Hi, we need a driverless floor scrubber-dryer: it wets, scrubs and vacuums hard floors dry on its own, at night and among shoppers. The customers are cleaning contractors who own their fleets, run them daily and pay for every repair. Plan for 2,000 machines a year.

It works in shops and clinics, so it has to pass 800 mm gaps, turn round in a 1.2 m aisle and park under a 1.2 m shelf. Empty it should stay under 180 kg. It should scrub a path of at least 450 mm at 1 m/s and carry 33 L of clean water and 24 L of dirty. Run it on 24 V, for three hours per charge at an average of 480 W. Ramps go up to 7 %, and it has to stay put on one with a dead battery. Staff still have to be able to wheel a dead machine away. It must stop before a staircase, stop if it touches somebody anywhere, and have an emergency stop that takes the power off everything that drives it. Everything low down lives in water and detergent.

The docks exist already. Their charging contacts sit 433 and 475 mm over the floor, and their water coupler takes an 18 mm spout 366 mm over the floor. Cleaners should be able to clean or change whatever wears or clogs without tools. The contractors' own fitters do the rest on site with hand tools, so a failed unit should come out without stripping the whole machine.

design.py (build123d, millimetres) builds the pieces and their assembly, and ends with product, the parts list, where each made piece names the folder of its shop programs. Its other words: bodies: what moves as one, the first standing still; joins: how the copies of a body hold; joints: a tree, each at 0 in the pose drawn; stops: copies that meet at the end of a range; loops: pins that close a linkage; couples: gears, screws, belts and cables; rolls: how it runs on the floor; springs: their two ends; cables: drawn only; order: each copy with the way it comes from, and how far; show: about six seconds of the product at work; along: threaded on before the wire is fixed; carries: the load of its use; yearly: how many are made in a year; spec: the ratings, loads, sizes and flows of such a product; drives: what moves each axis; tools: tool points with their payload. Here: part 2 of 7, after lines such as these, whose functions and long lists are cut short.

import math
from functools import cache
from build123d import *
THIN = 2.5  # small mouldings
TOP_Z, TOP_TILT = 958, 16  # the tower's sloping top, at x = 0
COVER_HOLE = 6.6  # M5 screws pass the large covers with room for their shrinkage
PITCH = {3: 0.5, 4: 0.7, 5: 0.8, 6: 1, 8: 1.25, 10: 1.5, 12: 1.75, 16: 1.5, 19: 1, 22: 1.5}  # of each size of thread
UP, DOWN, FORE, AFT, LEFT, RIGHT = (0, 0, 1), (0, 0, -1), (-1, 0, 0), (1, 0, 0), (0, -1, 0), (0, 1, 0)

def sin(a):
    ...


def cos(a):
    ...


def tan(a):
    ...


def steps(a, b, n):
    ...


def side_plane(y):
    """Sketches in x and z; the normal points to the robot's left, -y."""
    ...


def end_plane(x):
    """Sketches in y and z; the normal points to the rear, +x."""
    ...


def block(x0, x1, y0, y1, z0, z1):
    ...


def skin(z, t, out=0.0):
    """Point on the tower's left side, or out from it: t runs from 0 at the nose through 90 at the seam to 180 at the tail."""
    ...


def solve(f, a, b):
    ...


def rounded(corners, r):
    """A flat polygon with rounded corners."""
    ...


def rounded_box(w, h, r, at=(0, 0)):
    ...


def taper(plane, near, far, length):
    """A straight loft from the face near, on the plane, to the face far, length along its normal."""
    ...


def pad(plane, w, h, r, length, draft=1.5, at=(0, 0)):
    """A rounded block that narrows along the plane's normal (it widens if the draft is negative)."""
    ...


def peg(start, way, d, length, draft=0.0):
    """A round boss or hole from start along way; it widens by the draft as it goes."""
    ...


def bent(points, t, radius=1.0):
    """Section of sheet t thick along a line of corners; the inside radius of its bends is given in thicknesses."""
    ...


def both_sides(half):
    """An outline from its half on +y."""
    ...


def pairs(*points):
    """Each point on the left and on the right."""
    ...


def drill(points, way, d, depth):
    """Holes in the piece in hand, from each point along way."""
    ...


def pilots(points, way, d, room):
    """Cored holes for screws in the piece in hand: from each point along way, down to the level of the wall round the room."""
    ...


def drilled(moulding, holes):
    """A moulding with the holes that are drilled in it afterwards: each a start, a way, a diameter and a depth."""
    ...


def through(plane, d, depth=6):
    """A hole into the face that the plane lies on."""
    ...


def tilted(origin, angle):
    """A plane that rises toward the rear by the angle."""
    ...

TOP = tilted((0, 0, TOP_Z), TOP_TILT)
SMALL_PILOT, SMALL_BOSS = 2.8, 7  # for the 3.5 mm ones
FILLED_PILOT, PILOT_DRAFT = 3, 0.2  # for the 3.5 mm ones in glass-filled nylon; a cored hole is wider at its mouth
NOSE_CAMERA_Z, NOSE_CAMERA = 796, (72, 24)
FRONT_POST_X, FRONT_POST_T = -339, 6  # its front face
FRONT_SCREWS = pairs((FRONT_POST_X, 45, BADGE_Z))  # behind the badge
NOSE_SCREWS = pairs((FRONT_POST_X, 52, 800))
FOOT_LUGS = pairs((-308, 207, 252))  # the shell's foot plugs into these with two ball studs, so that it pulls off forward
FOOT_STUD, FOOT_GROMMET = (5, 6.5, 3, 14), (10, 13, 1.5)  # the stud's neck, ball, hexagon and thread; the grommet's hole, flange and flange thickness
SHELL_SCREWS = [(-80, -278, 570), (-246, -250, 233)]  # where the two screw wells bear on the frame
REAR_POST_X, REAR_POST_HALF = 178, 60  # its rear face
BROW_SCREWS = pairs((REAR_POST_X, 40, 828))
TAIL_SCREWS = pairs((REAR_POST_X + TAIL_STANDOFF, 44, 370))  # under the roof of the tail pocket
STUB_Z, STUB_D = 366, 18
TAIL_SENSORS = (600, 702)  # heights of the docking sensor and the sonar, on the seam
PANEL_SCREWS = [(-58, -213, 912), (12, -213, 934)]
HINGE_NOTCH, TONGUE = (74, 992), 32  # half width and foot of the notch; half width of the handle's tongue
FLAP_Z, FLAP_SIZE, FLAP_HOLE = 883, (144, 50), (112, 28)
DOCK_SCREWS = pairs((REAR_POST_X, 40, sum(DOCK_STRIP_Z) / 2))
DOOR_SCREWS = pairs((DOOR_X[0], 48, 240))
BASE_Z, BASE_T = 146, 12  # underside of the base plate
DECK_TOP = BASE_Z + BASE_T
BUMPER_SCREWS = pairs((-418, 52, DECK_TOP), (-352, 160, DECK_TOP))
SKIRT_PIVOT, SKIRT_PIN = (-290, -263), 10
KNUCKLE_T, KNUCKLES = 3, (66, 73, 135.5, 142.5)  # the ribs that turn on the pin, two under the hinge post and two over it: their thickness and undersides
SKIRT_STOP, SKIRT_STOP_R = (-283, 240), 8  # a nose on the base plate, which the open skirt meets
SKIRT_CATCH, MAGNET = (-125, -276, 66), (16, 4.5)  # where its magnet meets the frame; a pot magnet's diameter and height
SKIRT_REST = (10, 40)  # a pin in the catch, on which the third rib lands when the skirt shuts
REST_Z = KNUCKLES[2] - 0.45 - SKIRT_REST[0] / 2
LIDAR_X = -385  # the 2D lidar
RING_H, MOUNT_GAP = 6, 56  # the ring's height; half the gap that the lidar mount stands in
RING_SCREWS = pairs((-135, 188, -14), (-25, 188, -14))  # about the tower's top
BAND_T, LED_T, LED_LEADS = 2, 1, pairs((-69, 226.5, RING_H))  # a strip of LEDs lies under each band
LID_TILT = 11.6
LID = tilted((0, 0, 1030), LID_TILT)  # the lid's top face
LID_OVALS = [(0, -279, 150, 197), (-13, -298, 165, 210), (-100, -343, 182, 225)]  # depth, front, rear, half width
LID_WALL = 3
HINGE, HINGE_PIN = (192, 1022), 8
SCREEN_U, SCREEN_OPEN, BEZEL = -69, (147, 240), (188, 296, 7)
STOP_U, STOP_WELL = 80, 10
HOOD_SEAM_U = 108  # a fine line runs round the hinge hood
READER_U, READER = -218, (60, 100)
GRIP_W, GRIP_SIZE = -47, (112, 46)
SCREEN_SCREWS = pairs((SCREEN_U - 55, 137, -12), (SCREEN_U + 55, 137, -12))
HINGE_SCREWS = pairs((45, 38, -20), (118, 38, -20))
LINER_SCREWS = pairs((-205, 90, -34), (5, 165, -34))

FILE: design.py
def top_outline(out, lift):
    def point(t):
        z = solve(lambda z: TOP.to_local_coords(skin(z, t, out)).Z, 800, 1100)
        p = TOP.to_local_coords(skin(z, t, out))
        return Vector(p.X, p.Y, lift)
    left = [point(t) for t in steps(0, 180, 16)]
    return Wire([Edge.make_spline(left + [Vector(p.X, -p.Y, lift) for p in left[-2:0:-1]], periodic=True)])


@cache
def ring_body(wall=0.0):
    return Solid.make_loft([top_outline(-wall, 0.2 - wall), top_outline(-2 - wall, RING_H - wall)], True)


def ring_wells(wall=0.0):
    return [peg((x, y, z + THIN - wall), UP, 11 + 2 * wall, 20 + wall, 2) for x, y, z in RING_SCREWS]


def make_top_ring():
    with BuildPart() as ring:
        add(ring_body())
        add(ring_body(3), mode=Mode.SUBTRACT)
        add([well & block(-400, 400, -300, 300, -50, RING_H - 1) for well in ring_wells(THIN)])
        add(ring_wells(), mode=Mode.SUBTRACT)
        drill(RING_SCREWS, UP, COVER_HOLE, 4)
        drill(LED_LEADS, DOWN, 4, RING_H)
        with BuildSketch():
            with Locations((-60, 0)):
                RectangleRounded(400, 340, 150)
            with Locations((170, 0)):
                Rectangle(200, 2 * HINGE_NOTCH[0])
            with Locations((-363, 0)):
                RectangleRounded(100, 2 * MOUNT_GAP, 8)
        extrude(amount=10, mode=Mode.SUBTRACT)
    return ring.part


def band_arc(inset, t):
    with BuildPart() as band:
        with BuildSketch():
            with Locations((-69, 0)):
                Ellipse(267 - inset, 231 - inset)
                Ellipse(259 + inset, 222 + inset, mode=Mode.SUBTRACT)
            with Locations((-150, MOUNT_GAP + 150)):
                Rectangle(500, 300, mode=Mode.INTERSECT)
        extrude(amount=t / 2, both=True)
    return band.part


def make_light_band():
    return band_arc(0, BAND_T)


def make_light_strip():
    return band_arc(0.5, LED_T)


def lid_oval(row, wall):
    w, front, rear, half = row
    inset, sink = {0: (0.42, 1), -13: (0.95, 0.45), -100: (1.05, 0)}[w]
    return Plane(((front + rear) / 2, 0, w - sink * wall - wall * (w == -100))) * Wire.make_ellipse((rear - front) / 2 - inset * wall, half - inset * wall)


@cache
def lid_skin(wall=0.0):
    return Solid.make_loft([lid_oval(row, wall) for row in LID_OVALS], True)


@cache
def lid_body(wall=0.0):
    hood = [Plane.XY.offset(w - wall * sink) * rounded_box(rear - wall * inset - 100, 2 * (half - wall), 6 - wall, ((rear - wall * inset + 100) / 2, 0)).outer_wire()
            for w, rear, half, inset, sink in ((-0.6, 143, 69, 0.3, 1), (-26, 190, 70, 0.7, 0.8), (-42, 198, 70.5, 1, 0.3), (-100, 200.4, 72.3, 1, 1))]
    bezel = taper(Plane.XY.offset(-1 - wall), rounded_box(BEZEL[0] + 2 - wall, BEZEL[1] + 2 - wall, 14, (SCREEN_U, 0)), rounded_box(BEZEL[0] - 14 - wall, BEZEL[1] - 14 - wall, 8, (SCREEN_U, 0)), BEZEL[2] + 1)
    well = peg((STOP_U, 0, -STOP_WELL - wall), UP, 44 + 2 * wall, 20, 5)
    reader = pad(Plane.XY.offset(-1 - wall / 2), READER[0] + 0.4 + wall, READER[1] + 0.4 + wall, 29, 5, -3, (READER_U, 0))
    cover = lambda more, draft: pad(Plane.XY.offset(-0.5), 80 + 2 * more, 132 + 2 * more, 5 + more, 2, draft, (HOOD_SEAM_U + 40, 0))
    seam = [] if wall else [cover(0.5, -5) - cover(-0.5, 5)]
    return lid_skin(wall).fuse(Solid.make_loft(hood, True), bezel).cut(well, reader, *seam)


def lid_grip(wall=0.0):
    """The finger pocket, as a solid that runs out through the lid's front."""
    return pad(end_plane(-350), GRIP_SIZE[0] - 2 * wall, GRIP_SIZE[1] - 2 * wall, 16 - wall, 85 - wall, 1.5, (0, GRIP_W))


def under_lid():
    """All that lies under the lid's rim; the hinge hood reaches further down."""
    foot = Plane(LID.to_local_coords(TOP.from_local_coords((0, 0, RING_H))), z_dir=(-sin(TOP_TILT - LID_TILT), 0, cos(TOP_TILT - LID_TILT)))
    return block(-400, 300, -300, 300, -200, 50).split(foot, Keep.BOTTOM) - block(178, 260, -73.5, 73.5, -69, 0)


def lid_moulding():
    with BuildPart() as lid:
        add(lid_body())
        add(under_lid(), mode=Mode.SUBTRACT)
        bosses = SCREEN_SCREWS + HINGE_SCREWS + LINER_SCREWS
        add(lid_body(LID_WALL).cut(*[peg(p, UP, SMALL_BOSS, 45, 0.6) for p in bosses]), mode=Mode.SUBTRACT)
        pilots(bosses, UP, SMALL_PILOT, lid_body(LID_WALL))
        add(pad(Plane.XY.offset(-2), SCREEN_OPEN[0] + 1, SCREEN_OPEN[1] + 1, 3, 12, 2, (SCREEN_U, 0)), mode=Mode.SUBTRACT)
        drill([(STOP_U, 0, 0)], DOWN, 22.3, 20)
        add(lid_grip() - lid_skin(LID_WALL + 3), mode=Mode.SUBTRACT)
    return lid.part


LID_HOLES = [(LID.to_local_coords(Vector(HINGE[0], side * 73, HINGE[1])), (0, -side, 0), HINGE_PIN + 0.5, 10) for side in (-1, 1)]


def make_lid():
    return drilled(lid_moulding(), LID_HOLES)


def make_lid_grip():
    with BuildPart() as cup:
        add(lid_grip(0.1))
        add(lid_grip(0.1 + THIN), mode=Mode.SUBTRACT)
        add(lid_skin(0.3), mode=Mode.INTERSECT)
    return cup.part


def make_lid_liner():
    with BuildPart() as liner:
        with BuildSketch():
            with Locations((-66, 0)):
                Ellipse(222, 200)
            with Locations((-103, 0)):
                Rectangle(250, 420, mode=Mode.INTERSECT)
            with Locations([p[:2] for p in LINER_SCREWS]):
                Circle(2, mode=Mode.SUBTRACT)
        extrude(amount=-2)
    return liner.part


def make_reader_window():
    with BuildPart() as window:
        with BuildSketch():
            RectangleRounded(*READER, 29)
        extrude(amount=1.5)
    return window.part


# ---------------------------------------------------------------- handle
HANDLE = tilted((257, 0, 983), 11)  # the plane that its two shells meet in
HANDLE_W, HANDLE_H = 30, 16
HANDLE_BOW, HANDLE_CORNER, HANDLE_ARM = (700, 15), (55, 87), 50  # radius and half angle of the back; radius and angle of each corner; the straight ends
HANDLE_NECK = (-52, 55)  # where the neck ends, and its half width
CORE_T = 10  # 500 N on one grip stress it to 200 MPa
HANDLE_SCREWS = pairs((-5, 84, 0), (-29, 195, 0))
KEY_W = -42
CORE_BOLTS, KEY_LEAD = pairs((REAR_POST_X, 21, 941)), (REAR_POST_X, 0, 939)


def handle_path():
    bow, turn = HANDLE_BOW
    r, angle = HANDLE_CORNER
    a = Vector(bow * (cos(turn) - 1), bow * sin(turn))
    centre = a - Vector(cos(turn), sin(turn)) * r
    b, c = (centre + Vector(cos(turn + f * angle), sin(turn + f * angle)) * r for f in (0.5, 1))
    d = c + Vector(-sin(turn + angle), cos(turn + angle)) * HANDLE_ARM
    flip = lambda p: Vector(p.X, -p.Y)
    return Wire([Edge.make_line(flip(d), flip(c)), Edge.make_three_point_arc(flip(c), flip(b), flip(a)), Edge.make_three_point_arc(flip(a), (0, 0), a), Edge.make_three_point_arc(a, b, c), Edge.make_line(c, d)])


def handle_plan(wall):
    """The bow with its neck."""
    with BuildSketch() as plan:
        add(Face(handle_path().offset_2d(HANDLE_W / 2 - wall)))
        with Locations(((HANDLE_NECK[0] + wall) / 2, 0)):
            RectangleRounded(-HANDLE_NECK[0] - wall, 2 * (HANDLE_NECK[1] - wall), 12 - wall)
        fillet([v for v in plan.vertices() if abs(abs(v.Y) - HANDLE_NECK[1] + wall) < 0.01 and v.X > -25], 18 + wall)
    return plan.sketch


@cache
def handle_bar(wall=0.0):
    """The lower half of the handle with its neck, as a solid."""
    with BuildPart() as half:
        extrude(handle_plan(wall), amount=HANDLE_H - wall, dir=DOWN, taper=2)
        fillet(half.edges().group_by(Axis.Z)[0], 8 - wall)
    return half.part


@cache
def handle_half(way, wall=0.0):
    """The upper half (1), or the lower one (-1) with the key switch's boss."""
    if way > 0:
        return handle_bar(wall).mirror(Plane.XY)
    return handle_bar(wall) + taper(Plane.XY.offset(-4), rounded_box(44 - 2 * wall, 108 - 2 * wall, 11 - wall, (-29, 0)), rounded_box(31 - 2 * wall, 80 - 2 * wall, 11 - wall, (-34, 0)), -54 + wall)


def handle_wells(wall=0.0):
    return [peg((x, y, -CORE_T / 2 - THIN + wall), DOWN, 7.2 + 1.6 * wall, 20, 2) for x, y, _ in HANDLE_SCREWS]


def core_slot():
    return block(-70, -40, -TONGUE - 0.5, TONGUE + 0.5, -CORE_T / 2 - 0.3, CORE_T / 2 + 0.3)


def make_handle_top():
    with BuildPart() as top:
        add(handle_half(1))
        add(handle_half(1, 3).cut(*[peg((x, y, CORE_T / 2), UP, SMALL_BOSS, 20, 0.6) for x, y, _ in HANDLE_SCREWS]), mode=Mode.SUBTRACT)
        pilots(HANDLE_SCREWS, UP, FILLED_PILOT + PILOT_DRAFT, handle_half(1, 2.2))
        add(core_slot(), mode=Mode.SUBTRACT)
    return top.part


KEY_FACE = Plane((-7 - 11.5 * (-4 - KEY_W) / 54, 0, KEY_W), RIGHT, (54, 0, -11.5))


def handle_bottom_moulding():
    with BuildPart() as bottom:
        add(handle_half(-1).cut(*handle_wells()))
        add(handle_half(-1, 3).cut(*handle_wells(THIN)), mode=Mode.SUBTRACT)
        drill(HANDLE_SCREWS, DOWN, 4, CORE_T)
        add(block(-70, -40, -TONGUE - 0.5, TONGUE + 0.5, -14, 1), mode=Mode.SUBTRACT)
    return bottom.part


HANDLE_HOLES = [through(KEY_FACE, 19), through(KEY_FACE, 8, 46)]  # the key switch and its leads


def make_handle_bottom():
    return drilled(handle_bottom_moulding(), HANDLE_HOLES)


def make_handle_core():
    """Steel bow inside the handle, as wide as its neck in the middle; its tongue is bent down and bolted to the rear post."""
    web = HANDLE.to_local_coords(Vector(REAR_POST_X + CORE_T / 2, 0, HANDLE.origin.Z - (HANDLE.origin.X - REAR_POST_X - CORE_T / 2) * tan(11)))
    foot = HANDLE.to_local_coords(Vector(REAR_POST_X + CORE_T / 2, 0, 927))
    with BuildPart() as core:
        with BuildSketch(Plane.XY.offset(-CORE_T / 2)):
            add(handle_plan(4))
        extrude(amount=CORE_T, dir=UP)
        with BuildSketch(side_plane(TONGUE)):
            add(bent([(-5, 0), (web.X, 0), (foot.X, foot.Z)], CORE_T, 2))
        extrude(amount=2 * TONGUE, dir=LEFT)
        drill([(x, y, CORE_T / 2) for x, y, _ in HANDLE_SCREWS], DOWN, 4, CORE_T)
        drill([HANDLE.to_local_coords(Vector(p)) for p in CORE_BOLTS + [KEY_LEAD]], (cos(11), 0, -sin(11)), 9, CORE_T)
    return core.part


# ---------------------------------------------------------------- frame
SIDE_Y, SIDE_T, SIDE_X = 190, 5, (-296, 118)  # inner face, thickness and ends of the side plates
TRAY_Z, TRAY_T = 435, 5
FRAME_Z, TANK_GAP = 850, 6  # underside of the top frame; the tanks end so far under it, as their height scatters by 4
TANK_Z = (TRAY_Z + TRAY_T, FRAME_Z - TANK_GAP)
TANK_SLEEVE = (12, 6.6, 24, 4)  # a hollow screw in a weld nut is run down onto each tank insert before the tank screw goes through it: thread, bore, length and head
BULKHEAD_X, SHEET = -58, 3  # its front face; the thinner of the frame's two sheets
COVER_LUG_T = 8  # the lugs that carry shells, skirts and door
TENON, SHOULDER, MORTISE_PLAY = 10, 4, 0.15  # each welded part stands with a tenon in a laser-cut mortise, and on a shoulder at each side of it
SIDE_TENONS, STOP_TENONS, PLATE_TENON = (-125, 52), (-62, 62), 20  # places along the side plates and the battery stops, and their width
TRAY_SCREWS = pairs(*[(x, 212, TRAY_Z - SIDE_T) for x in (-255, -25, 55)])
FRONT_POST_SCREWS = pairs((-360, 42, TANK_Z[0] + FRONT_POST_T))
REAR_POST_SCREWS = pairs((193, 44, DECK_TOP + SHEET))
TOP_SCREWS = pairs((-74, 140, FRAME_Z + SHEET))
TOP_TAB_SCREWS, TOP_TAB = pairs((REAR_POST_X, 38, 866)), 50  # half the width of the tab
TANK_INSERTS = pairs((-190, 145, TANK_Z[1]), (15, 158, TANK_Z[1]))  # blind, so that no screw lets air in
MOUTH_X, MOUTH = 49, (120, 240)
COVER_INSERTS, COVER_EAR = pairs((MOUTH_X, 146, TANK_Z[1])), (30, 12)  # the ear's width, and its reach past the insert
BATTERY, BATTERY_X = (175, 260, 212), -52
STRAP_SCREWS = pairs((BATTERY_X, 149, DECK_TOP + 2))
POLES = pairs((BATTERY_X - 55, 90, DECK_TOP + 3 + BATTERY[2]))  # minus and plus
BATTERY_BUS = (BATTERY_X - 74, -116, DECK_TOP + 3 + BATTERY[2] + 8)  # its data socket
WHEEL_D, WHEEL_W, WHEEL_Y = 140, 52, 202  # WHEEL_Y: the tyre's inner face
HOUSING_HOLES_X, DOWEL = 28, (6, 20)
HOUSING_SCREWS, HOUSING_DOWELS = (pairs((-HOUSING_HOLES_X, y, DECK_TOP), (HOUSING_HOLES_X, y, DECK_TOP)) for y in (175, 156))
GLAND_Y = 167
FRONT_CASTOR, REAR_CASTORS = (-400, 0), pairs((82, 68))
FRONT_POST_D, FRONT_SPIGOT, REAR_POST_D, REAR_SPIGOT = 40, (24, 6), 32, 26  # the castors' posts, and their spigots in the base plate
DOWN_SPRING_X, SEAT_PEG = 54, 10
TAIL_NOTCH = 32  # half the width of the suction hose's way through base plate and rear post
DROP_SENSORS = pairs((-372, 100), (80, 208))  # ahead of the brushes, and behind each wheel
BRUSH_X, BRUSH_Y, BRUSH_D = -215, 131, 258
MOTOR_FLANGE, MOTOR_HOLES = 100, 80
NOZZLES = pairs((BRUSH_X - 72, BRUSH_Y))
FAN_AT, AIR_AT, INLET_AT, PIPE_D = (95, -93), (49, -80), (60, 64), 38
FAN_FEET = [(FAN_AT[0] + 63 * cos(a), FAN_AT[1] + 63 * sin(a)) for a in (20, 135, 275)]
DRAINS = {"left": (-8, -160), "right": (-112, 160)}  # under the recovery tank and under the clean tank
DRAIN_D, SPIGOT_FLANGE = 30, 40
WATER_PORTS = {"supply": (-105, -160), "recycle": (8, -48)}  # in the tanks' floors; the second lies under the mouth
FILL_AT, RETURN_AT, OVERFLOW_AT = (-108, -143), (-120, -50), (-152, 172)  # fresh and filtered water fall in through the clean tank's top, 22 over the overflow, so none can run back
TOP_HOSES, TOP_HOSE_HOLE = pairs((-72, 190)), 34  # the fill hose, and the filter's two
LEAD_HOLES, LEAD_HOLE = NOZZLES + pairs((0, GLAND_Y), (-248, 210)), 18  # feed hoses, wheel cables and the skirts' leads
SIDE_WINDOWS = {-1: (-75, 305, 150, 150, 20), 1: (BATTERY_X, 283, BATTERY[0] + 12, BATTERY[2] + 22, 6)}  # x, z, width, height and corner
BUMPER_LEADS, BUMPER_LEAD_HOLE = (-318, 0), 26
CABLE_WAYS, CABLE_WAY = pairs((SIDE_X[0], 62, 310)), (114, 21, 8)  # in the electronics panel
POST_LEADS, POST_LEAD_HOLE = [(REAR_POST_X, 0, z) for z in (*TAIL_SENSORS, BROW_SCREWS[0][2])], 22  # sensor and camera cables
CAMERA_LEAD, CAMERA_LEAD_HOLE = (FRONT_POST_X, 0, NOSE_CAMERA_Z), 18
BARB_D, BARB_L, VALVE_SKEW = 10, 16, 32  # a valve's foot lies askew, so that its screws are clear of the barbs


def facing(point, way, x_dir=None):
    return Plane(point, x_dir, way) if x_dir else Plane(point, z_dir=way)


# Bought units that stand on a foot with two screws: the plane of the foot, and the screws' spacing along its x.
UNITS = {
    "Computer": (facing((SIDE_X[0], -88, 372), FORE, RIGHT), 152),
    "Wheel driver": (facing((SIDE_X[0], -122, 268), FORE, RIGHT), 104),
    "Brush driver": (facing((SIDE_X[0], 0, 268), FORE, RIGHT), 104),
    "Fan driver": (facing((SIDE_X[0], 122, 268), FORE, RIGHT), 104),
    "Converter": (facing((-228, -SIDE_Y - SIDE_T, 360), LEFT, AFT), 104),
    "Contactor": (facing((-228, SIDE_Y + SIDE_T, 368), RIGHT, AFT), 64),
    "Fuse block": (facing((-222, SIDE_Y + SIDE_T, 285), RIGHT, AFT), 124),
    "Speaker": (facing((82, SIDE_Y + SIDE_T, 300), RIGHT, AFT), 58),
    "Isolator": (facing((-158, 252, DECK_TOP), UP, AFT), 56),
    "Charge guard": (facing((-228, -SIDE_Y - SIDE_T, 280), LEFT, AFT), 84),
    "Supply pump": (facing((-62, -222, DECK_TOP), UP, AFT), 112),
    "Recycling pump": (facing((-62, 222, DECK_TOP), UP, AFT), 112),
    "Feed valve": (facing((-187, -218, DECK_TOP), UP, (cos(VALVE_SKEW), sin(VALVE_SKEW), 0)), 52),
    "Drain valve": (facing((-187, 218, DECK_TOP), UP, (cos(VALVE_SKEW), sin(VALVE_SKEW), 0)), 52),
    "Water filter": (facing((-50, 0, FRAME_Z + SHEET), UP, RIGHT), 196),
    "Inertial unit": (facing((-112, -160, DECK_TOP), UP, RIGHT), 44),
    "2D lidar": (facing((LIDAR_X, 0, DECK_TOP), UP, AFT), 0),
    "Detergent doser": (facing((-140, 95, FRAME_Z + SHEET), UP, AFT), 104),
    "Antenna": (facing((-130, -105, FRAME_Z + SHEET), UP, AFT), 56),
    "Service port": (facing((REAR_POST_X, 0, FLAP_Z + 4), AFT, RIGHT), 46),
}
FOOT_T, TOP_FOOT_T = 3, 3.5  # the thicker feet keep their screws' tips off the tanks
LIDAR_FOOT = pairs((LIDAR_X + 38, 20, DECK_TOP + FOOT_T))
BOARD = facing((SIDE_X[0] - 10, 92, 372), FORE, LEFT)  # underside of the controller board
BOARD_SIZE, BOARD_T, BOARD_HOLES = (160, 100), 1.6, pairs((-75, 45), (0, 45), (75, 45))
BOARD_PLUGS = {name: (x, y) for y, row in (
    (38, ("supply", "contactor", "stop button", "key switch", "doser", "right lamp", "left lamp", "deck actuator", "squeegee actuator", "fill valve")),
    (-38, ("recycling pump", "right edge", "front edge", "left edge", "drain valve", "feed valve", "supply pump", "driver bus", "computer bus", "light band"))) for name, x in zip(row, range(-63, 64, 14))} | {
    "brakes": (68, -4), "wheel stop": (50, -18), "charging socket": (-28, -16), "step sensor": (-49, -16)}


def unit_screws(*names):
    """Where the screws of these units bear, and the way their heads point."""
    return [(UNITS[n][0].from_local_coords((side * UNITS[n][1] / 2, 0, TOP_FOOT_T if n in TOP_UNITS else FOOT_T)), UNITS[n][0].z_dir) for n in names for side in (-1, 1)]


def tap_for(*names, d=4):
    for point, way in unit_screws(*names):
        drill([point], -way, d, FOOT_T + BASE_T)


BASE_UNITS = ("Supply pump", "Recycling pump", "Feed valve", "Drain valve", "Isolator", "Inertial unit")
SIDE_UNITS = {-1: ("Converter", "Charge guard"), 1: ("Contactor", "Fuse block", "Speaker")}
TOP_UNITS = ("Detergent doser", "Antenna", "Water filter")
PANEL_UNITS = ("Computer", "Wheel driver", "Brush driver", "Fan driver")


LUG_W = {"shell": 18, "foot": 22, "door": 20, "catch": 24, "bracket": 30, "hanger": 26}
BATTERY_STOPS = (BATTERY_X - BATTERY[0] / 2 - 0.4 - SIDE_T, BATTERY_X + BATTERY[0] / 2 + 0.4)  # their front faces
HINGE_LUG_ANGLE, HINGE_LUG_TENON, HINGE_LUG_H, HINGE_LUG_STEP, HINGE_POST_D = 64, 42, 26, 27, 16  # the lug runs from the skirt's pivot in under the base plate; the skirt's ribs turn ahead of its step


def mortise(x, y, width, t, plate, angle=0, spare=1):
    """In the sketch in hand, for a tenon t thick whose middle lies at x, y. Where the laser needs a wider slot, one flank locates it and the weld fills the rest."""
    across = max(t + 2 * MORTISE_PLAY, 0.72 * plate)
    with Locations(Pos(x, y) * Rot(0, 0, angle) * Pos(0, spare * (across / 2 - t / 2 - MORTISE_PLAY))):
        Rectangle(width + 2 * MORTISE_PLAY, across, mode=Mode.SUBTRACT)


def base_mortises():
    tenon = {name: width - 2 * SHOULDER for name, width in LUG_W.items()}
    for side in (-1, 1):
        mortise(SHELL_SCREWS[1][0], side * (-SHELL_SCREWS[1][1] - COVER_LUG_T / 2), tenon["shell"], COVER_LUG_T, BASE_T)
        mortise(FOOT_LUGS[1][0] + COVER_LUG_T / 2, side * FOOT_LUGS[1][1], tenon["foot"], COVER_LUG_T, BASE_T, 90)
        mortise(DOOR_SCREWS[1][0], side * DOOR_SCREWS[1][1], tenon["door"], 2 * COVER_LUG_T, BASE_T, 90)  # these two are notches in the edge
        mortise(SKIRT_CATCH[0], side * SKIRT_CATCH[1], tenon["catch"], 2 * COVER_LUG_T, BASE_T)
        x, y = SKIRT_PIVOT[0] + HINGE_LUG_TENON * cos(HINGE_LUG_ANGLE), SKIRT_PIVOT[1] + HINGE_LUG_TENON * sin(HINGE_LUG_ANGLE)
        mortise(x, side * y, 12, BASE_T, BASE_T, side * HINGE_LUG_ANGLE)
        for x in (LINK_X, LEVER_PIVOT[0]):
            mortise(x, side * (LUG_Y + LUG_T / 2), tenon["bracket"], LUG_T, BASE_T, spare=-side)
        for x in SIDE_TENONS:
            mortise(x, side * (SIDE_Y + SIDE_T / 2), PLATE_TENON, SIDE_T, BASE_T, spare=-side)
        for y in STOP_TENONS:
            mortise(BATTERY_STOPS[side > 0] + SIDE_T / 2, y, PLATE_TENON, SIDE_T, BASE_T, 90, side)


def make_base_plate():
    with BuildPart() as plate:
        with BuildSketch(Plane.XY.offset(BASE_Z)):
            add(rounded(both_sides([(-438, 62), (-392, 118), (-366, 176), (-305, 228), (-240, 262), (-120, 276), (20, 262), (135, 196), (220, 75)]), 15))
            with Locations(pairs(SKIRT_STOP)):
                Circle(SKIRT_STOP_R)
            with Locations(pairs((BRUSH_X, BRUSH_Y))):
                RectangleRounded(MOTOR_FLANGE + 12, MOTOR_FLANGE + 8, 8, mode=Mode.SUBTRACT)
            with Locations((-201, 0)):
                RectangleRounded(100, 84, 8, mode=Mode.SUBTRACT)  # deck towers
            with Locations((98, 0)):
                RectangleRounded(60, 76, 5, mode=Mode.SUBTRACT)  # squeegee lever
            with Locations((175, 0)):
                Rectangle(110, 2 * TAIL_NOTCH, mode=Mode.SUBTRACT)
            with Locations(LEAD_HOLES + DROP_SENSORS):
                Circle(LEAD_HOLE / 2, mode=Mode.SUBTRACT)
            with Locations(FRONT_CASTOR):
                Circle(FRONT_SPIGOT[0] / 2 + MORTISE_PLAY, mode=Mode.SUBTRACT)
            with Locations(REAR_CASTORS):
                Circle(REAR_SPIGOT / 2 + MORTISE_PLAY, mode=Mode.SUBTRACT)
            base_mortises()
            with Locations(BUMPER_LEADS):
                Circle(BUMPER_LEAD_HOLE / 2, mode=Mode.SUBTRACT)
        extrude(amount=BASE_T)
        drill(HOUSING_SCREWS, DOWN, 9, BASE_T)
        drill(HOUSING_DOWELS, DOWN, DOWEL[0] + 0.1, BASE_T)
        drill([(DOWN_SPRING_X, 0, DECK_TOP)], DOWN, SEAT_PEG, BASE_T)
        drill(REAR_POST_SCREWS + STRAP_SCREWS, DOWN, 6, 20)
        drill(BUMPER_SCREWS + [(*p, DECK_TOP) for p in FAN_FEET], DOWN, 5, BASE_T)
        drill(LIDAR_FOOT, DOWN, 4, 20)
        tap_for(*BASE_UNITS)
    return plate.part


def side_plate(side):
    y = side * (SIDE_Y + SIDE_T / 2)
    with BuildPart() as plate:
        with BuildSketch(end_plane(SIDE_X[0] + SIDE_T)):
            add(bent([(y, DECK_TOP), (y, TRAY_Z - SIDE_T / 2), (side * 223, TRAY_Z - SIDE_T / 2)], SIDE_T))
        extrude(amount=SIDE_X[1] - SIDE_X[0] - SIDE_T, dir=AFT)
        add([block(x - PLATE_TENON / 2, x + PLATE_TENON / 2, y - SIDE_T / 2, y + SIDE_T / 2, DECK_TOP - TENON, DECK_TOP) for x in SIDE_TENONS])
        with BuildSketch(side_plane(0)):
            Polygon((75, 450), (75, 410), (SIDE_X[1], 340), (SIDE_X[1] + 5, 340), (SIDE_X[1] + 5, 450), align=None)
            with Locations((-238, 183)):
                RectangleRounded(70, 32, 10)  # feed hose and cables
            with Locations((ROD_PIN[0], ACTUATOR_Z + 18)):
                RectangleRounded(30, 60, 10)  # the way in for the deck actuator's pin and clip
            with Locations(SIDE_WINDOWS[side][:2]):
                RectangleRounded(*SIDE_WINDOWS[side][2:])  # hoses and cables; on the right, with shell and pump off, the battery comes out here
            if side < 0:
                with Locations((EXHAUST_AT[0], EXHAUST_AT[2])):
                    Circle(31)  # the fan blows out here
        extrude(amount=240, both=True, mode=Mode.SUBTRACT)
        drill([p for p in TRAY_SCREWS if p[1] * side > 0], UP, 5.5, SIDE_T)
        tap_for(*SIDE_UNITS[side])
    return plate.part


def make_side_plate_left():
    return side_plate(-1)


def make_side_plate_right():
    return side_plate(1)


def make_electronics_panel():
    with BuildPart() as panel:
        with BuildSketch(end_plane(SIDE_X[0])):
            with Locations((0, 327)):
                RectangleRounded(2 * (SIDE_Y + SIDE_T / 2), 206, 3)
            with Locations([p[1:] for p in CABLE_WAYS]):
                RectangleRounded(*CABLE_WAY, mode=Mode.SUBTRACT)
        extrude(amount=SIDE_T)
        tap_for(*PANEL_UNITS)
        drill([BOARD.from_local_coords(p) for p in BOARD_HOLES], AFT, 3, 20)
    return panel.part


def upright(height, hole_z, d, width, t=COVER_LUG_T, tenon=TENON):
    """A lug that is welded on by its foot: it stands on z = 0, with its faces at y = 0 and y = t."""
    with BuildPart() as lug:
        with BuildSketch(side_plane(t)) as outline:
            Rectangle(width, height, align=(Align.CENTER, Align.MIN))
            fillet(outline.vertices().group_by(Axis.Y)[-1], width / 2 - 2)
            Rectangle(width - 2 * SHOULDER, tenon, align=(Align.CENTER, Align.MAX))
            for z in hole_z:
                with Locations((0, z)):
                    Circle(d / 2, mode=Mode.SUBTRACT)
        extrude(amount=t)
    return lug.part


def post_section(height, d, spigot=None):
    """spigot: the diameter and length of one on its top."""
    top = [(d / 2, height), (spigot[0] / 2, height), (spigot[0] / 2, height + spigot[1] - 0.5), (spigot[0] / 2 - 0.5, height + spigot[1]), (0, height + spigot[1])] if spigot else [(d / 2, height - 0.5), (d / 2 - 0.5, height), (0, height)]
    return [(0, 0), (d / 2 - 0.5, 0), (d / 2, 0.5), *top]


def make_skirt_catch():
    """The skirt's magnet holds on it, and a rib of the skirt lands on the pin in its hole."""
    return upright(BASE_Z - SKIRT_CATCH[2] + 12, [BASE_Z - REST_Z], SKIRT_REST[0] + 0.2, LUG_W["catch"])


def make_skirt_hinge_lug():
    """About the skirt's pivot, under the base plate."""
    with BuildPart() as lug:
        with BuildSketch(side_plane(BASE_T / 2)):
            near, far, neck = HINGE_POST_D / 2, HINGE_LUG_TENON + 14, KNUCKLES[2] - 0.7 - BASE_Z
            Polygon((near, -HINGE_LUG_H), (far, -HINGE_LUG_H), (far, 0), (HINGE_LUG_STEP + 3, 0), (HINGE_LUG_STEP - 3, neck), (near, neck), align=None)
            with Locations((HINGE_LUG_TENON, 0)):
                Rectangle(12, TENON, align=(Align.CENTER, Align.MIN))
        extrude(amount=BASE_T, dir=LEFT)
    return lug.part


HINGE_POST_Z, HINGE_POST_BORE = KNUCKLES[1] + KNUCKLE_T + 0.5, SKIRT_PIN + 0.2
HINGE_POST_H = KNUCKLES[2] - 0.15 - HINGE_POST_Z
HINGE_POST_SECTION = [(HINGE_POST_BORE / 2, 0), *post_section(HINGE_POST_H, HINGE_POST_D)[1:-1], (HINGE_POST_BORE / 2, HINGE_POST_H)]


def make_skirt_hinge_post():
    return turned(HINGE_POST_SECTION)


def make_shell_lug():
    return upright(87, [SHELL_SCREWS[1][2] - DECK_TOP], 5, LUG_W["shell"])


def make_foot_lug():
    return upright(106, [FOOT_LUGS[0][2] - DECK_TOP], FOOT_GROMMET[0], LUG_W["foot"])


def make_door_lug():
    return upright(94, [DOOR_SCREWS[0][2] - DECK_TOP], 5.5, LUG_W["door"])

def make_tank_tray():
    with BuildPart() as tray:
        with BuildSketch(Plane.XY.offset(TRAY_Z)):
            add(rounded(both_sides([(-374, 62), (-340, 178), (-270, 224), (70, 224), (146, 130)]), 12))  # its front is a roof over the electronics
            with Locations(AIR_AT, INLET_AT):
                Circle(PIPE_D / 2 + 7, mode=Mode.SUBTRACT)
            with Locations(*DRAINS.values()):
                Circle(SPIGOT_FLANGE / 2 + 0.75, mode=Mode.SUBTRACT)  # the spigots' flanges locate the tanks
            with Locations(*WATER_PORTS.values(), OVERFLOW_AT):
                Circle(12, mode=Mode.SUBTRACT)
            for x, y in pairs((ROD_PIN[0], HANGER_Y + LUG_T / 2), (LEVER_HORN[0], HANGER_Y + LUG_T / 2)):
                mortise(x, y, LUG_W["hanger"] - 2 * SHOULDER, LUG_T, TRAY_T)
        extrude(amount=TRAY_T)
        drill(TRAY_SCREWS, UP, 5, 20)
        drill(FRONT_POST_SCREWS, DOWN, 6.6, 20)
    return tray.part


def make_bulkhead():
    x, (_, y, z) = BULKHEAD_X + SHEET / 2, SHELL_SCREWS[0]
    with BuildPart() as plate:
        with BuildSketch(end_plane(BULKHEAD_X)):
            Polygon(*[(b, a) for a, b in both_sides([(TANK_Z[0], 220), (500, 220), (z - 25, -y - 2 * SHEET), (z + 25, -y - 2 * SHEET), (FRAME_Z - 20, 215), (FRAME_Z - 2 * SHEET, 170)])], align=None)
            with Locations([(side * 105, 650) for side in (-1, 1)]):
                RectangleRounded(110, 220, 30, mode=Mode.SUBTRACT)
        extrude(amount=SHEET, dir=AFT)
        with BuildSketch(Plane.XY.offset(z - 25)):  # ears for the rear shells
            for side in (-1, 1):
                add(bent([(x, side * 200), (x, side * (-y - SHEET / 2)), (-92, side * (-y - SHEET / 2))], SHEET))
        extrude(amount=50, dir=UP)
        with BuildSketch(side_plane(170)):  # top flange
            add(bent([(x, 800), (x, FRAME_Z - SHEET / 2), (-84, FRAME_Z - SHEET / 2)], SHEET))
        extrude(amount=340, dir=LEFT)
        drill([(SHELL_SCREWS[0][0], y - 1, z)], RIGHT, 5.5, -2 * y + 2)
        drill(TOP_SCREWS, DOWN, 5.5, 10)
    return plate.part


def make_front_post():
    x = FRONT_POST_X + FRONT_POST_T / 2
    with BuildPart() as post:
        with BuildSketch(side_plane(63)):
            add(bent([(-372, TANK_Z[0] + FRONT_POST_T / 2), (x, TANK_Z[0] + FRONT_POST_T / 2), (x, 812)], FRONT_POST_T))
        extrude(amount=126, dir=LEFT)
        drill(FRONT_POST_SCREWS, DOWN, 6.6, FRONT_POST_T)
        drill(FRONT_SCREWS, AFT, 5, FRONT_POST_T)
        drill(NOSE_SCREWS, AFT, 5.5, FRONT_POST_T)
        drill(CAMERA_SCREWS, AFT, 4.5, FRONT_POST_T)
        drill([CAMERA_LEAD], AFT, CAMERA_LEAD_HOLE, FRONT_POST_T)
    return post.part


CAMERA_SCREWS = pairs((FRONT_POST_X, 24, NOSE_CAMERA_Z))
GAS_FOOT, GAS_HEAD, GAS_Y = (152, 870), (100, -40), 49  # the head is given about the lid
TAIL_SEATS = [(REAR_POST_X, y, z) for _, y, z in TAIL_SCREWS]


def make_rear_post():
    x, y, (hx, hz) = REAR_POST_X - SHEET / 2, REAR_POST_HALF - SHEET / 2, HINGE
    with BuildPart() as post:
        with BuildSketch(Plane.XY.offset(TRAY_Z)):
            add(bent([(136, -y), (x, -y), (x, y), (136, y)], SHEET))
        extrude(amount=980 - TRAY_Z, dir=UP)
        add(block(130, 150, -99, 99, 0, FRAME_Z + 8), mode=Mode.SUBTRACT)
        for side in (-1, 1):  # hinge arms
            with BuildSketch(side_plane(side * y + SHEET / 2)):
                Polygon((136, 980), (170, 980), (170, hz - 15), (hx - 6, hz - 7), (hx, hz - 7), (hx, hz + 7), (150, hz + 18), (136, hz + 8), align=None)
                with Locations(HINGE):
                    Circle(7)
            extrude(amount=SHEET, dir=LEFT)
        with BuildSketch(side_plane(REAR_POST_HALF - 2 * SHEET)):  # lower web and foot
            add(bent([(x, TRAY_Z), (x, DECK_TOP + SHEET / 2), (202, DECK_TOP + SHEET / 2)], SHEET))
        extrude(amount=2 * (REAR_POST_HALF - 2 * SHEET), dir=LEFT)
        add(pad(end_plane(160), 2 * TAIL_NOTCH, 140, 25, 60, 0, (0, BASE_Z)), mode=Mode.SUBTRACT)  # the suction hose
        drill([(hx, -70, hz)], RIGHT, HINGE_PIN + 0.2, 140)
        drill([(GAS_FOOT[0], 50, GAS_FOOT[1])], RIGHT, 6.2, 20)
        drill(REAR_POST_SCREWS, DOWN, 6.6, SHEET)
        drill(BROW_SCREWS + DOCK_SCREWS + TOP_TAB_SCREWS + TAIL_SEATS, FORE, 5.5, SHEET)
        tap_for("Service port", d=3)
        drill(CORE_BOLTS + [KEY_LEAD], FORE, 9, SHEET)
        drill([(REAR_POST_X, 0, STUB_Z)], FORE, 16.5, SHEET)
        drill(POST_LEADS, FORE, POST_LEAD_HOLE, SHEET)
    return post.part


FILLER, FILLER_D = (-190, 0), 80


def cover_outline(more=0.0):
    """The tank cover and its two ears, about the mouth."""
    return [rounded_box(MOUTH[0] + 24 + 2 * more, MOUTH[1] + 24 + 2 * more, 52 + more), rounded_box(COVER_EAR[0] + 2 * more, 2 * (COVER_INSERTS[1][1] + COVER_EAR[1] + more), 10 + more)]


def make_top_frame():
    z, x = FRAME_Z + SHEET / 2, REAR_POST_X - 1.5 * SHEET
    with BuildPart() as frame:
        with BuildSketch(Plane.XY.offset(FRAME_Z)):
            add(rounded(both_sides([(-255, 90), (-160, 218), (35, 218), (134, 120), (134, TOP_TAB)]), 0))
        extrude(amount=SHEET, dir=UP)
        with BuildSketch(side_plane(TOP_TAB)):
            add(bent([(130, z), (x, z), (x, 878)], SHEET))
        extrude(amount=2 * TOP_TAB, dir=LEFT)
        with BuildSketch(Plane.XY.offset(FRAME_Z)):
            with Locations((MOUTH_X, 0)):
                add(cover_outline(2))
            with Locations(FILLER):
                Circle(FILLER_D / 2 + 12)
            with Locations(RETURN_AT, FILL_AT):
                Circle(12)
            with Locations(TOP_HOSES):
                Circle(TOP_HOSE_HOLE / 2)
        extrude(amount=SHEET, mode=Mode.SUBTRACT)
        drill(TOP_SCREWS, DOWN, 5.5, SHEET)
        drill(TANK_INSERTS, UP, TANK_SLEEVE[0] + 1, TANK_GAP + SHEET)
        drill(LEVEL_SEATS, UP, 24, TANK_GAP + SHEET)
        drill(TOP_TAB_SCREWS, FORE, 5.5, 10)
        tap_for(*TOP_UNITS, d=3)
    return frame.part


def top_rail(side):
    """Carries a side panel and the top ring; drawn about the tower's sloping top."""
    y, w = side * (-PANEL_SCREWS[0][1] - SHEET / 2), RING_SCREWS[0][2] - SHEET / 2
    foot = Plane(TOP.to_local_coords(Vector(0, 0, FRAME_Z + SHEET)), z_dir=(sin(TOP_TILT), 0, cos(TOP_TILT)))
    with BuildPart() as rail:
        with BuildSketch(end_plane(-150)):
            add(bent([(y, -130), (y, w), (side * 176, w)], SHEET))
        extrude(amount=168, dir=AFT)
        split(bisect_by=foot)
        drill([p for p in RING_SCREWS if p[1] * side > 0], DOWN, 5.5, SHEET)
        drill([TOP.to_local_coords(Vector(x, 0, z)) for x, _, z in PANEL_SCREWS], (0, side, 0), 5.5, 220)
    return rail.part


def make_top_rail_left():
    return top_rail(-1)


def make_top_rail_right():
    return top_rail(1)


def make_lid_bracket():
    y, w = REAR_POST_HALF - 1.5 * SHEET - 0.5, HINGE_SCREWS[0][2] - SHEET / 2
    pin = LID.to_local_coords(Vector(HINGE[0], 0, HINGE[1]))
    with BuildPart() as bracket:
        with BuildSketch(end_plane(34)):
            add(bent([(-y, pin.Z - 7), (-y, w), (y, w), (y, pin.Z - 7)], SHEET))
        extrude(amount=94, dir=AFT)
        for side in (-1, 1):
            with BuildSketch(side_plane(side * y + SHEET / 2)):
                Polygon((128, pin.Z - 7), (pin.X, pin.Z - 7), (pin.X, pin.Z + 7), (128, w - 9), align=None)
                with Locations((pin.X, pin.Z)):
                    Circle(7)
            extrude(amount=SHEET, dir=LEFT)
        drill([(pin.X, -70, pin.Z)], RIGHT, HINGE_PIN + 0.2, 140)
        drill([(GAS_HEAD[0], 50, GAS_HEAD[1])], RIGHT, 6.2, 20)
        drill(HINGE_SCREWS, DOWN, 4, SHEET)
        drill([(STOP_U, 0, 0)], DOWN, 56, 30)
    return bracket.part


def make_battery_strap():
    y, top = BATTERY[1] / 2 + 3, DECK_TOP + 3 + BATTERY[2] + 1
    with BuildPart() as strap:
        with BuildSketch(end_plane(BATTERY_X - 20)):
            add(bent([(-158, DECK_TOP + 1), (-y, DECK_TOP + 1), (-y, top), (y, top), (y, DECK_TOP + 1), (158, DECK_TOP + 1)], 2))
        extrude(amount=40, dir=AFT)
        drill(STRAP_SCREWS, DOWN, 6.6, 2)
    return strap.part


def make_battery_stop():
    with BuildPart() as stop:
        with BuildSketch(end_plane(0)) as outline:
            Rectangle(170, 30, align=(Align.CENTER, Align.MIN))
            fillet(outline.vertices().group_by(Axis.Y)[-1], 10)
            with Locations([(y, 0) for y in STOP_TENONS]):
                Rectangle(PLATE_TENON, TENON, align=(Align.CENTER, Align.MAX))
        extrude(amount=SIDE_T)
    return stop.part


def make_battery_pad():
    with BuildPart() as mat:
        with BuildSketch():
            RectangleRounded(BATTERY[0] - 10, BATTERY[1] - 10, 10)
        extrude(amount=3)
    return mat.part


def turned(section):
    with BuildPart() as piece:
        with BuildSketch(Plane.XZ):
            Polygon(*section, align=None)
        revolve(axis=Axis.Z)
    return piece.part


def ring(outside, bore, height, z=0.0):
    return turned([(bore / 2, z), (outside / 2, z), (outside / 2, z + height), (bore / 2, z + height)])


FRONT_CASTOR_SIZE, REAR_CASTOR_SIZE, SMALL_CASTOR_SIZE = (100, 32, 128, 34, 12, 16), (50, 20, 70, 15, 10, 16), (40, 16, 62, 15, 8, 38)  # wheel, tread, height, trail, stud and its length
FRONT_POST_SECTION = post_section(BASE_Z - FRONT_CASTOR_SIZE[2], FRONT_POST_D, FRONT_SPIGOT)


def make_front_castor_post():
    with BuildPart() as post:
        add(turned(FRONT_POST_SECTION))
        drill([(0, 0, 0)], UP, FRONT_CASTOR_SIZE[4], 40)
    return post.part


# The rear castors ride on sprung plungers: they steady the tower, and give way at a ramp or a sill, so that the drive wheels keep their grip.
# Their travel is what the foot of an 8 % ramp asks. They bottom when the tower has tilted back by 5 to 7 degrees, half of what it takes to tip it.
CASTOR_TRAVEL, CASTOR_SPRING = 8, (25, 2.5, 38, 62)  # a spring's outside, wire, fitted length and free length: 120 N, and 160 N at the bottom
PLUNGER_D, PLUNGER_COLLAR, PLUNGER_BUSH, PLUNGER_THREAD = 14, 4, (16, 15), (19, 23)  # a bush's outside and length; the depth of the thread and of its hole
LARGE_CLIP = (12, 23, 1.3)  # an E-clip's groove, outside and thickness
GUIDE_Z = REAR_CASTOR_SIZE[2] + PLUNGER_COLLAR + CASTOR_SPRING[2]
GUIDE_L, PLUNGER_STOP, PLUNGER_GROOVE = DECK_TOP - GUIDE_Z, GUIDE_Z - CASTOR_TRAVEL - REAR_CASTOR_SIZE[2], DECK_TOP - REAR_CASTOR_SIZE[2]
REAR_POST_SECTION = [(PLUNGER_BUSH[0] / 2, 0.3), (PLUNGER_BUSH[0] / 2 + 0.3, 0), *post_section(BASE_Z - GUIDE_Z, REAR_POST_D, (REAR_SPIGOT, BASE_T))[1:-1], (PLUNGER_BUSH[0] / 2 + 0.3, GUIDE_L), (PLUNGER_BUSH[0] / 2, GUIDE_L - 0.3)]
PLUNGER_SECTION = [(0, 0), (13.5, 0), (14, 0.5), (14, PLUNGER_COLLAR), (9.2, PLUNGER_COLLAR), (9.2, PLUNGER_STOP), (PLUNGER_D / 2 - 0.01, PLUNGER_STOP), (PLUNGER_D / 2 - 0.01, PLUNGER_GROOVE), (LARGE_CLIP[0] / 2, PLUNGER_GROOVE),
                   (LARGE_CLIP[0] / 2, PLUNGER_GROOVE + LARGE_CLIP[2] + 0.05), (PLUNGER_D / 2 - 0.01, PLUNGER_GROOVE + LARGE_CLIP[2] + 0.05), (PLUNGER_D / 2 - 0.01, PLUNGER_GROOVE + 4.4), (PLUNGER_D / 2 - 0.6, PLUNGER_GROOVE + 5), (0, PLUNGER_GROOVE + 5)]


def make_rear_castor_post():
    return turned(REAR_POST_SECTION)


def make_castor_plunger():
    with BuildPart() as plunger:
        add(turned(PLUNGER_SECTION))
        drill([(0, 0, 0)], UP, REAR_CASTOR_SIZE[4], PLUNGER_THREAD[0])
        drill([(0, 0, 0)], UP, REAR_CASTOR_SIZE[4] - 1.5, PLUNGER_THREAD[1])
    return plunger.part


def coil(size):
    outside, wire, fitted, _ = size
    return ring(outside, outside - 2 * wire, fitted)


# ---------------------------------------------------------------- drive wheel: brake, motor, reducer and hub in a row; z points outward from the tyre's inner face, y up. but for tyre and cover
RATIO, REDUCER_EFFICIENCY = 8, 0.94
HOUSING_Z, HOUSING_HALF, HOUSING_TOP = (-55, -3), 42, BASE_Z - WHEEL_D / 2
GLAND_SLOT, GLAND_Z, GLAND_THREAD = (28, 26), GLAND_Y - WHEEL_Y, 16  # the slot that the gland stands in: width and depth
STATOR, ROTOR, STACK, WINDING = (70, 51), (49.8, 40), (-32, -14), (66, 5)  # outside and bore of each; the stack's ends; the end windings' outside and height
MOTOR_BORE, MOTOR_FLOOR = STATOR[0] + 0.05, -43
BEARING, TIGHT = (12, 28, 8, 17.1), 0.01  # bore, outside, width and the inner ring's outside; the grip a side of its seat (N7)
HOUSING_BORES = [(MOTOR_BORE, STACK[0]), (WINDING[0] + 2, MOTOR_FLOOR), (BEARING[1] - 2 * TIGHT, MOTOR_FLOOR - BEARING[2]), (22, HOUSING_Z[0])]  # each with its floor
LEAD_IN = 0.8
REDUCER_D, REDUCER_FLANGE, REDUCER_SPIGOT, REDUCER_END, REDUCER_RING = 70, 6, 5, 34, (67, 1.5)
OUTPUT_D, OUTPUT_Z, OUTPUT_PILOT = 50, 38, 20
BRAKE_D, BRAKE_L, BRAKE_HUB = 76, 37, (-71, -57)
BRAKE_CAP = HOUSING_Z[0] - BRAKE_L
# A lever on each brake is reached behind the wheel. Pushed down, it latches the brake open without current, and its switch locks out the drives.
RELEASE_ARM, RELEASE_GRIP, RELEASE_HUB = (88, 12, 4), 85, (20, 10)  # length, width and thickness; the grip's length; the hub's diameter and height
RELEASE_UP, RELEASE_SWING = 35, 20  # it points aft and up by the first angle
BRAKE_LEAD = (0, 29.5, HOUSING_Z[0])  # the brake's leads pass the back wall under its seal
PARALLEL_KEY_B = 3  # width
PARALLEL_KEY_H = 3  # height
PARALLEL_KEY_L = 10  # length over the round ends
PARALLEL_KEY_CHAMFER = 0.2  # chamfer of the long edges
ROTOR_END, ROTOR_KEY, KEY_SEATS = 10, (PARALLEL_KEY_B, PARALLEL_KEY_L, 1.8), (sum(BRAKE_HUB) / 2, 1)  # diameter of both ends; a key's width, length and depth in the shaft; their middles
RIM_D, CUP_D, HUB_WEB, COVER_T = 125, 100, 6, 3
RIM_GROOVES, RIM_GROOVE = (9, 22, 35), (6, 2)  # the tyre is moulded into them


def bolt_circle(pcd, count, first_angle, z):
    return [(pcd / 2 * cos(first_angle + 360 * k / count), pcd / 2 * sin(first_angle + 360 * k / count), z) for k in range(count)]


REDUCER_HOLES, BRAKE_HOLES = bolt_circle(81, 4, 45, HOUSING_Z[1]), bolt_circle(66, 3, 0, HOUSING_Z[0])
OUTPUT_HOLES, COVER_HOLES = bolt_circle(36, 6, 15, OUTPUT_Z), bolt_circle(112, 6, 45, WHEEL_W + COVER_T)
HOUSING_TAPS = {"reducer": (5, 12, 15), "brake": (4, 9.2, 10.5), "top": (8, 20, 25)}  # thread, its depth and the hole's
TOP_HOLES, TOP_DOWELS = ([(x, HOUSING_TOP, y - WHEEL_Y) for x, y, _ in holes if y > 0] for holes in (HOUSING_SCREWS, HOUSING_DOWELS))


def make_motor_housing():
    with BuildPart() as housing:
        add(block(-HOUSING_HALF, HOUSING_HALF, -HOUSING_HALF, HOUSING_TOP, *HOUSING_Z))
        with Locations((0, HOUSING_TOP, 0)):
            Box(GLAND_SLOT[0], 2 * GLAND_SLOT[1], 200, mode=Mode.SUBTRACT)
        for d, floor in HOUSING_BORES:
            drill([(0, 0, floor)], UP, d, 60)
        for d, mouth, size in ((MOTOR_BORE, HOUSING_Z[1], LEAD_IN), (BEARING[1], MOTOR_FLOOR, 0.4)):
            add(peg((0, 0, mouth - size - 1), UP, d - 2, size + 1, 45), mode=Mode.SUBTRACT)
        for points, way, (thread, length, depth) in zip((REDUCER_HOLES, BRAKE_HOLES, TOP_HOLES), (DOWN, UP, LEFT), HOUSING_TAPS.values()):
            drill(points, way, thread, length)
            drill(points, way, round(thread - PITCH[thread] + 0.01, 1), depth)
        drill(TOP_DOWELS, LEFT, DOWEL[0], DOWEL[1] / 2 + 1)
        drill([(0, HOUSING_TOP - GLAND_SLOT[1], GLAND_Z)], LEFT, GLAND_THREAD, 10)
        drill([(0, HOUSING_TOP - GLAND_SLOT[1], GLAND_Z)], LEFT, GLAND_THREAD - PITCH[GLAND_THREAD], 20)
        drill([BRAKE_LEAD], UP, 5, 14)
    return housing.part


def make_wheel_stator():
    with BuildPart() as stator:
        add(ring(*STATOR, STACK[1] - STACK[0], STACK[0]))
        add(ring(WINDING[0], STATOR[1] + 2, STACK[1] - STACK[0] + 2 * WINDING[1], STACK[0] - WINDING[1]))
    return stator.part


def make_wheel_rotor():
    return ring(*ROTOR, STACK[1] - STACK[0], STACK[0])


INPUT_Z, ENCODER_Z, ENCODER_SEAT = HOUSING_Z[1] - REDUCER_SPIGOT, MOTOR_FLOOR + 4, 24
ROTOR_GROOVE = (11.5, MOTOR_FLOOR - BEARING[2] - 1.1, MOTOR_FLOOR - BEARING[2])  # for the circlip behind the bearing
ROTOR_ENDS = (BRAKE_HUB[0] - 1, 10)
ROTOR_STEPS = [  # diameter, and the heights at which it holds
    (ROTOR_END - 1.2, ROTOR_ENDS[0]), (ROTOR_END - 0.02, ROTOR_ENDS[0] + 0.6, BRAKE_HUB[1] + 0.5), (BEARING[0] - 1, BRAKE_HUB[1] + 0.5), (BEARING[0] + 0.01, BRAKE_HUB[1] + 1, ROTOR_GROOVE[1]), ROTOR_GROOVE,
    (BEARING[0] + 0.01, ROTOR_GROOVE[2], MOTOR_FLOOR), (16, MOTOR_FLOOR, ENCODER_Z), (ENCODER_SEAT, ENCODER_Z, STACK[0] - 3), (ROTOR[1] + 3, STACK[0] - 3, STACK[0]), (ROTOR[1] - 0.04, STACK[0], STACK[1] - 0.5), (ROTOR[1] - 1, STACK[1]),
    (16, STACK[1], INPUT_Z - 0.2), (ROTOR_END - 0.02, INPUT_Z - 0.2, ROTOR_ENDS[1] - 0.6), (ROTOR_END - 1.2, ROTOR_ENDS[1])]
ROTOR_SHAFT_SECTION = [(0, ROTOR_ENDS[0]), *[(d / 2, z) for d, *heights in ROTOR_STEPS for z in heights], (0, ROTOR_ENDS[1])]


def make_parallel_key_key():
    with BuildPart() as key:
        with BuildSketch():
            SlotOverall(PARALLEL_KEY_L, PARALLEL_KEY_B)
        extrude(amount=PARALLEL_KEY_H)
        chamfer(key.faces().sort_by(Axis.Z)[0].edges() + key.faces().sort_by(Axis.Z)[-1].edges(), PARALLEL_KEY_CHAMFER)
    return key.part


KEY_FLOORS = [Plane((ROTOR_END / 2 - ROTOR_KEY[2], 0, z), UP, AFT) for z in KEY_SEATS]


def make_rotor_shaft():
    with BuildPart() as shaft:
        add(turned(ROTOR_SHAFT_SECTION))
        with BuildSketch(*KEY_FLOORS):
            SlotOverall(PARALLEL_KEY_L, PARALLEL_KEY_B)
        extrude(amount=PARALLEL_KEY_H, mode=Mode.SUBTRACT)
    return shaft.part


def keyed_bore(low, high):
    """In the piece in hand, for an end of the rotor shaft."""
    add([peg((0, 0, low), UP, ROTOR_END, high - low), block(0, ROTOR_END / 2 + 1.4, -ROTOR_KEY[0] / 2 - 0.01, ROTOR_KEY[0] / 2 + 0.01, low, high)], mode=Mode.SUBTRACT)


def make_encoder_ring():
    return ring(42, ENCODER_SEAT + 0.04, 4, ENCODER_Z)


def make_encoder_board():
    return ring(50, 32, 3, MOTOR_FLOOR)


def bearing_ring(size, inner):
    bore, outside, width, middle = size
    return ring(middle, bore, width) if inner else ring(outside, middle + 0.1, width)


def reducer_input(play=0.0):
    return [(r + play * (r > 0), z) for r, z in ((0, INPUT_Z - play), (11, INPUT_Z - play), (11, 12 - play), (14, 12 - play), (14, 17 + play), (11, 17 + play), (11, 21.5 + 5 * play), (0, 21.5 + 5 * play))]


def reducer_output(play=0.0):
    return [(0, 22 - play), (OUTPUT_D / 2 + 3 + play, 22 - play), (OUTPUT_D / 2 + 3 + play, 27 + play), (OUTPUT_D / 2 + play, 27 + play), (OUTPUT_D / 2 + play, OUTPUT_Z), (OUTPUT_PILOT / 2 - 0.01, OUTPUT_Z), (OUTPUT_PILOT / 2 - 0.01, OUTPUT_Z + 4), (0, OUTPUT_Z + 4)]


def make_reducer_case():
    with BuildPart() as case:
        with BuildSketch(Plane.XY.offset(HOUSING_Z[1])):
            Rectangle(76, 76)
            Circle(46, mode=Mode.INTERSECT)
        extrude(amount=REDUCER_FLANGE)
        add(peg((0, 0, INPUT_Z), UP, REDUCER_D, REDUCER_END - INPUT_Z))
        add(ring(REDUCER_D + 1, MOTOR_BORE - 1.6 * REDUCER_RING[1], 2.2, INPUT_Z + 1), mode=Mode.SUBTRACT)  # for the O-ring
        add([turned(reducer_input(0.05)), turned(reducer_output(0.05))], mode=Mode.SUBTRACT)
        drill(REDUCER_HOLES, UP, 5.5, REDUCER_FLANGE)
    return case.part


def make_reducer_input():
    with BuildPart() as sun:
        add(turned(reducer_input()))
        keyed_bore(INPUT_Z, 11)
    return sun.part


def make_reducer_output():
    with BuildPart() as flange:
        add(turned(reducer_output()))
        drill(OUTPUT_HOLES, DOWN, 6, 13)
    return flange.part


def release_arm(play=0.0):
    length, width, t = RELEASE_ARM
    return block(0, length, -width / 2, width / 2, BRAKE_CAP - RELEASE_HUB[1] - play, BRAKE_CAP - RELEASE_HUB[1] + t + play)


def release_spindle(play=0.0):
    return turned([(0, BRAKE_CAP - 1), (5 + play, BRAKE_CAP - 1), (5 + play, BRAKE_CAP + 6 - play), (7 + play, BRAKE_CAP + 6 - play), (7 + play, BRAKE_CAP + 9 + play), (0, BRAKE_CAP + 9 + play)])


def make_brake_lever():
    """It points along +x."""
    (length, width, _), (hub, height) = RELEASE_ARM, RELEASE_HUB
    with BuildPart() as lever:
        add([release_arm(), release_spindle(), peg((0, 0, BRAKE_CAP - height), UP, hub, height - 0.1), peg((length, 0, BRAKE_CAP - height), UP, width, RELEASE_GRIP)])
    return lever.part
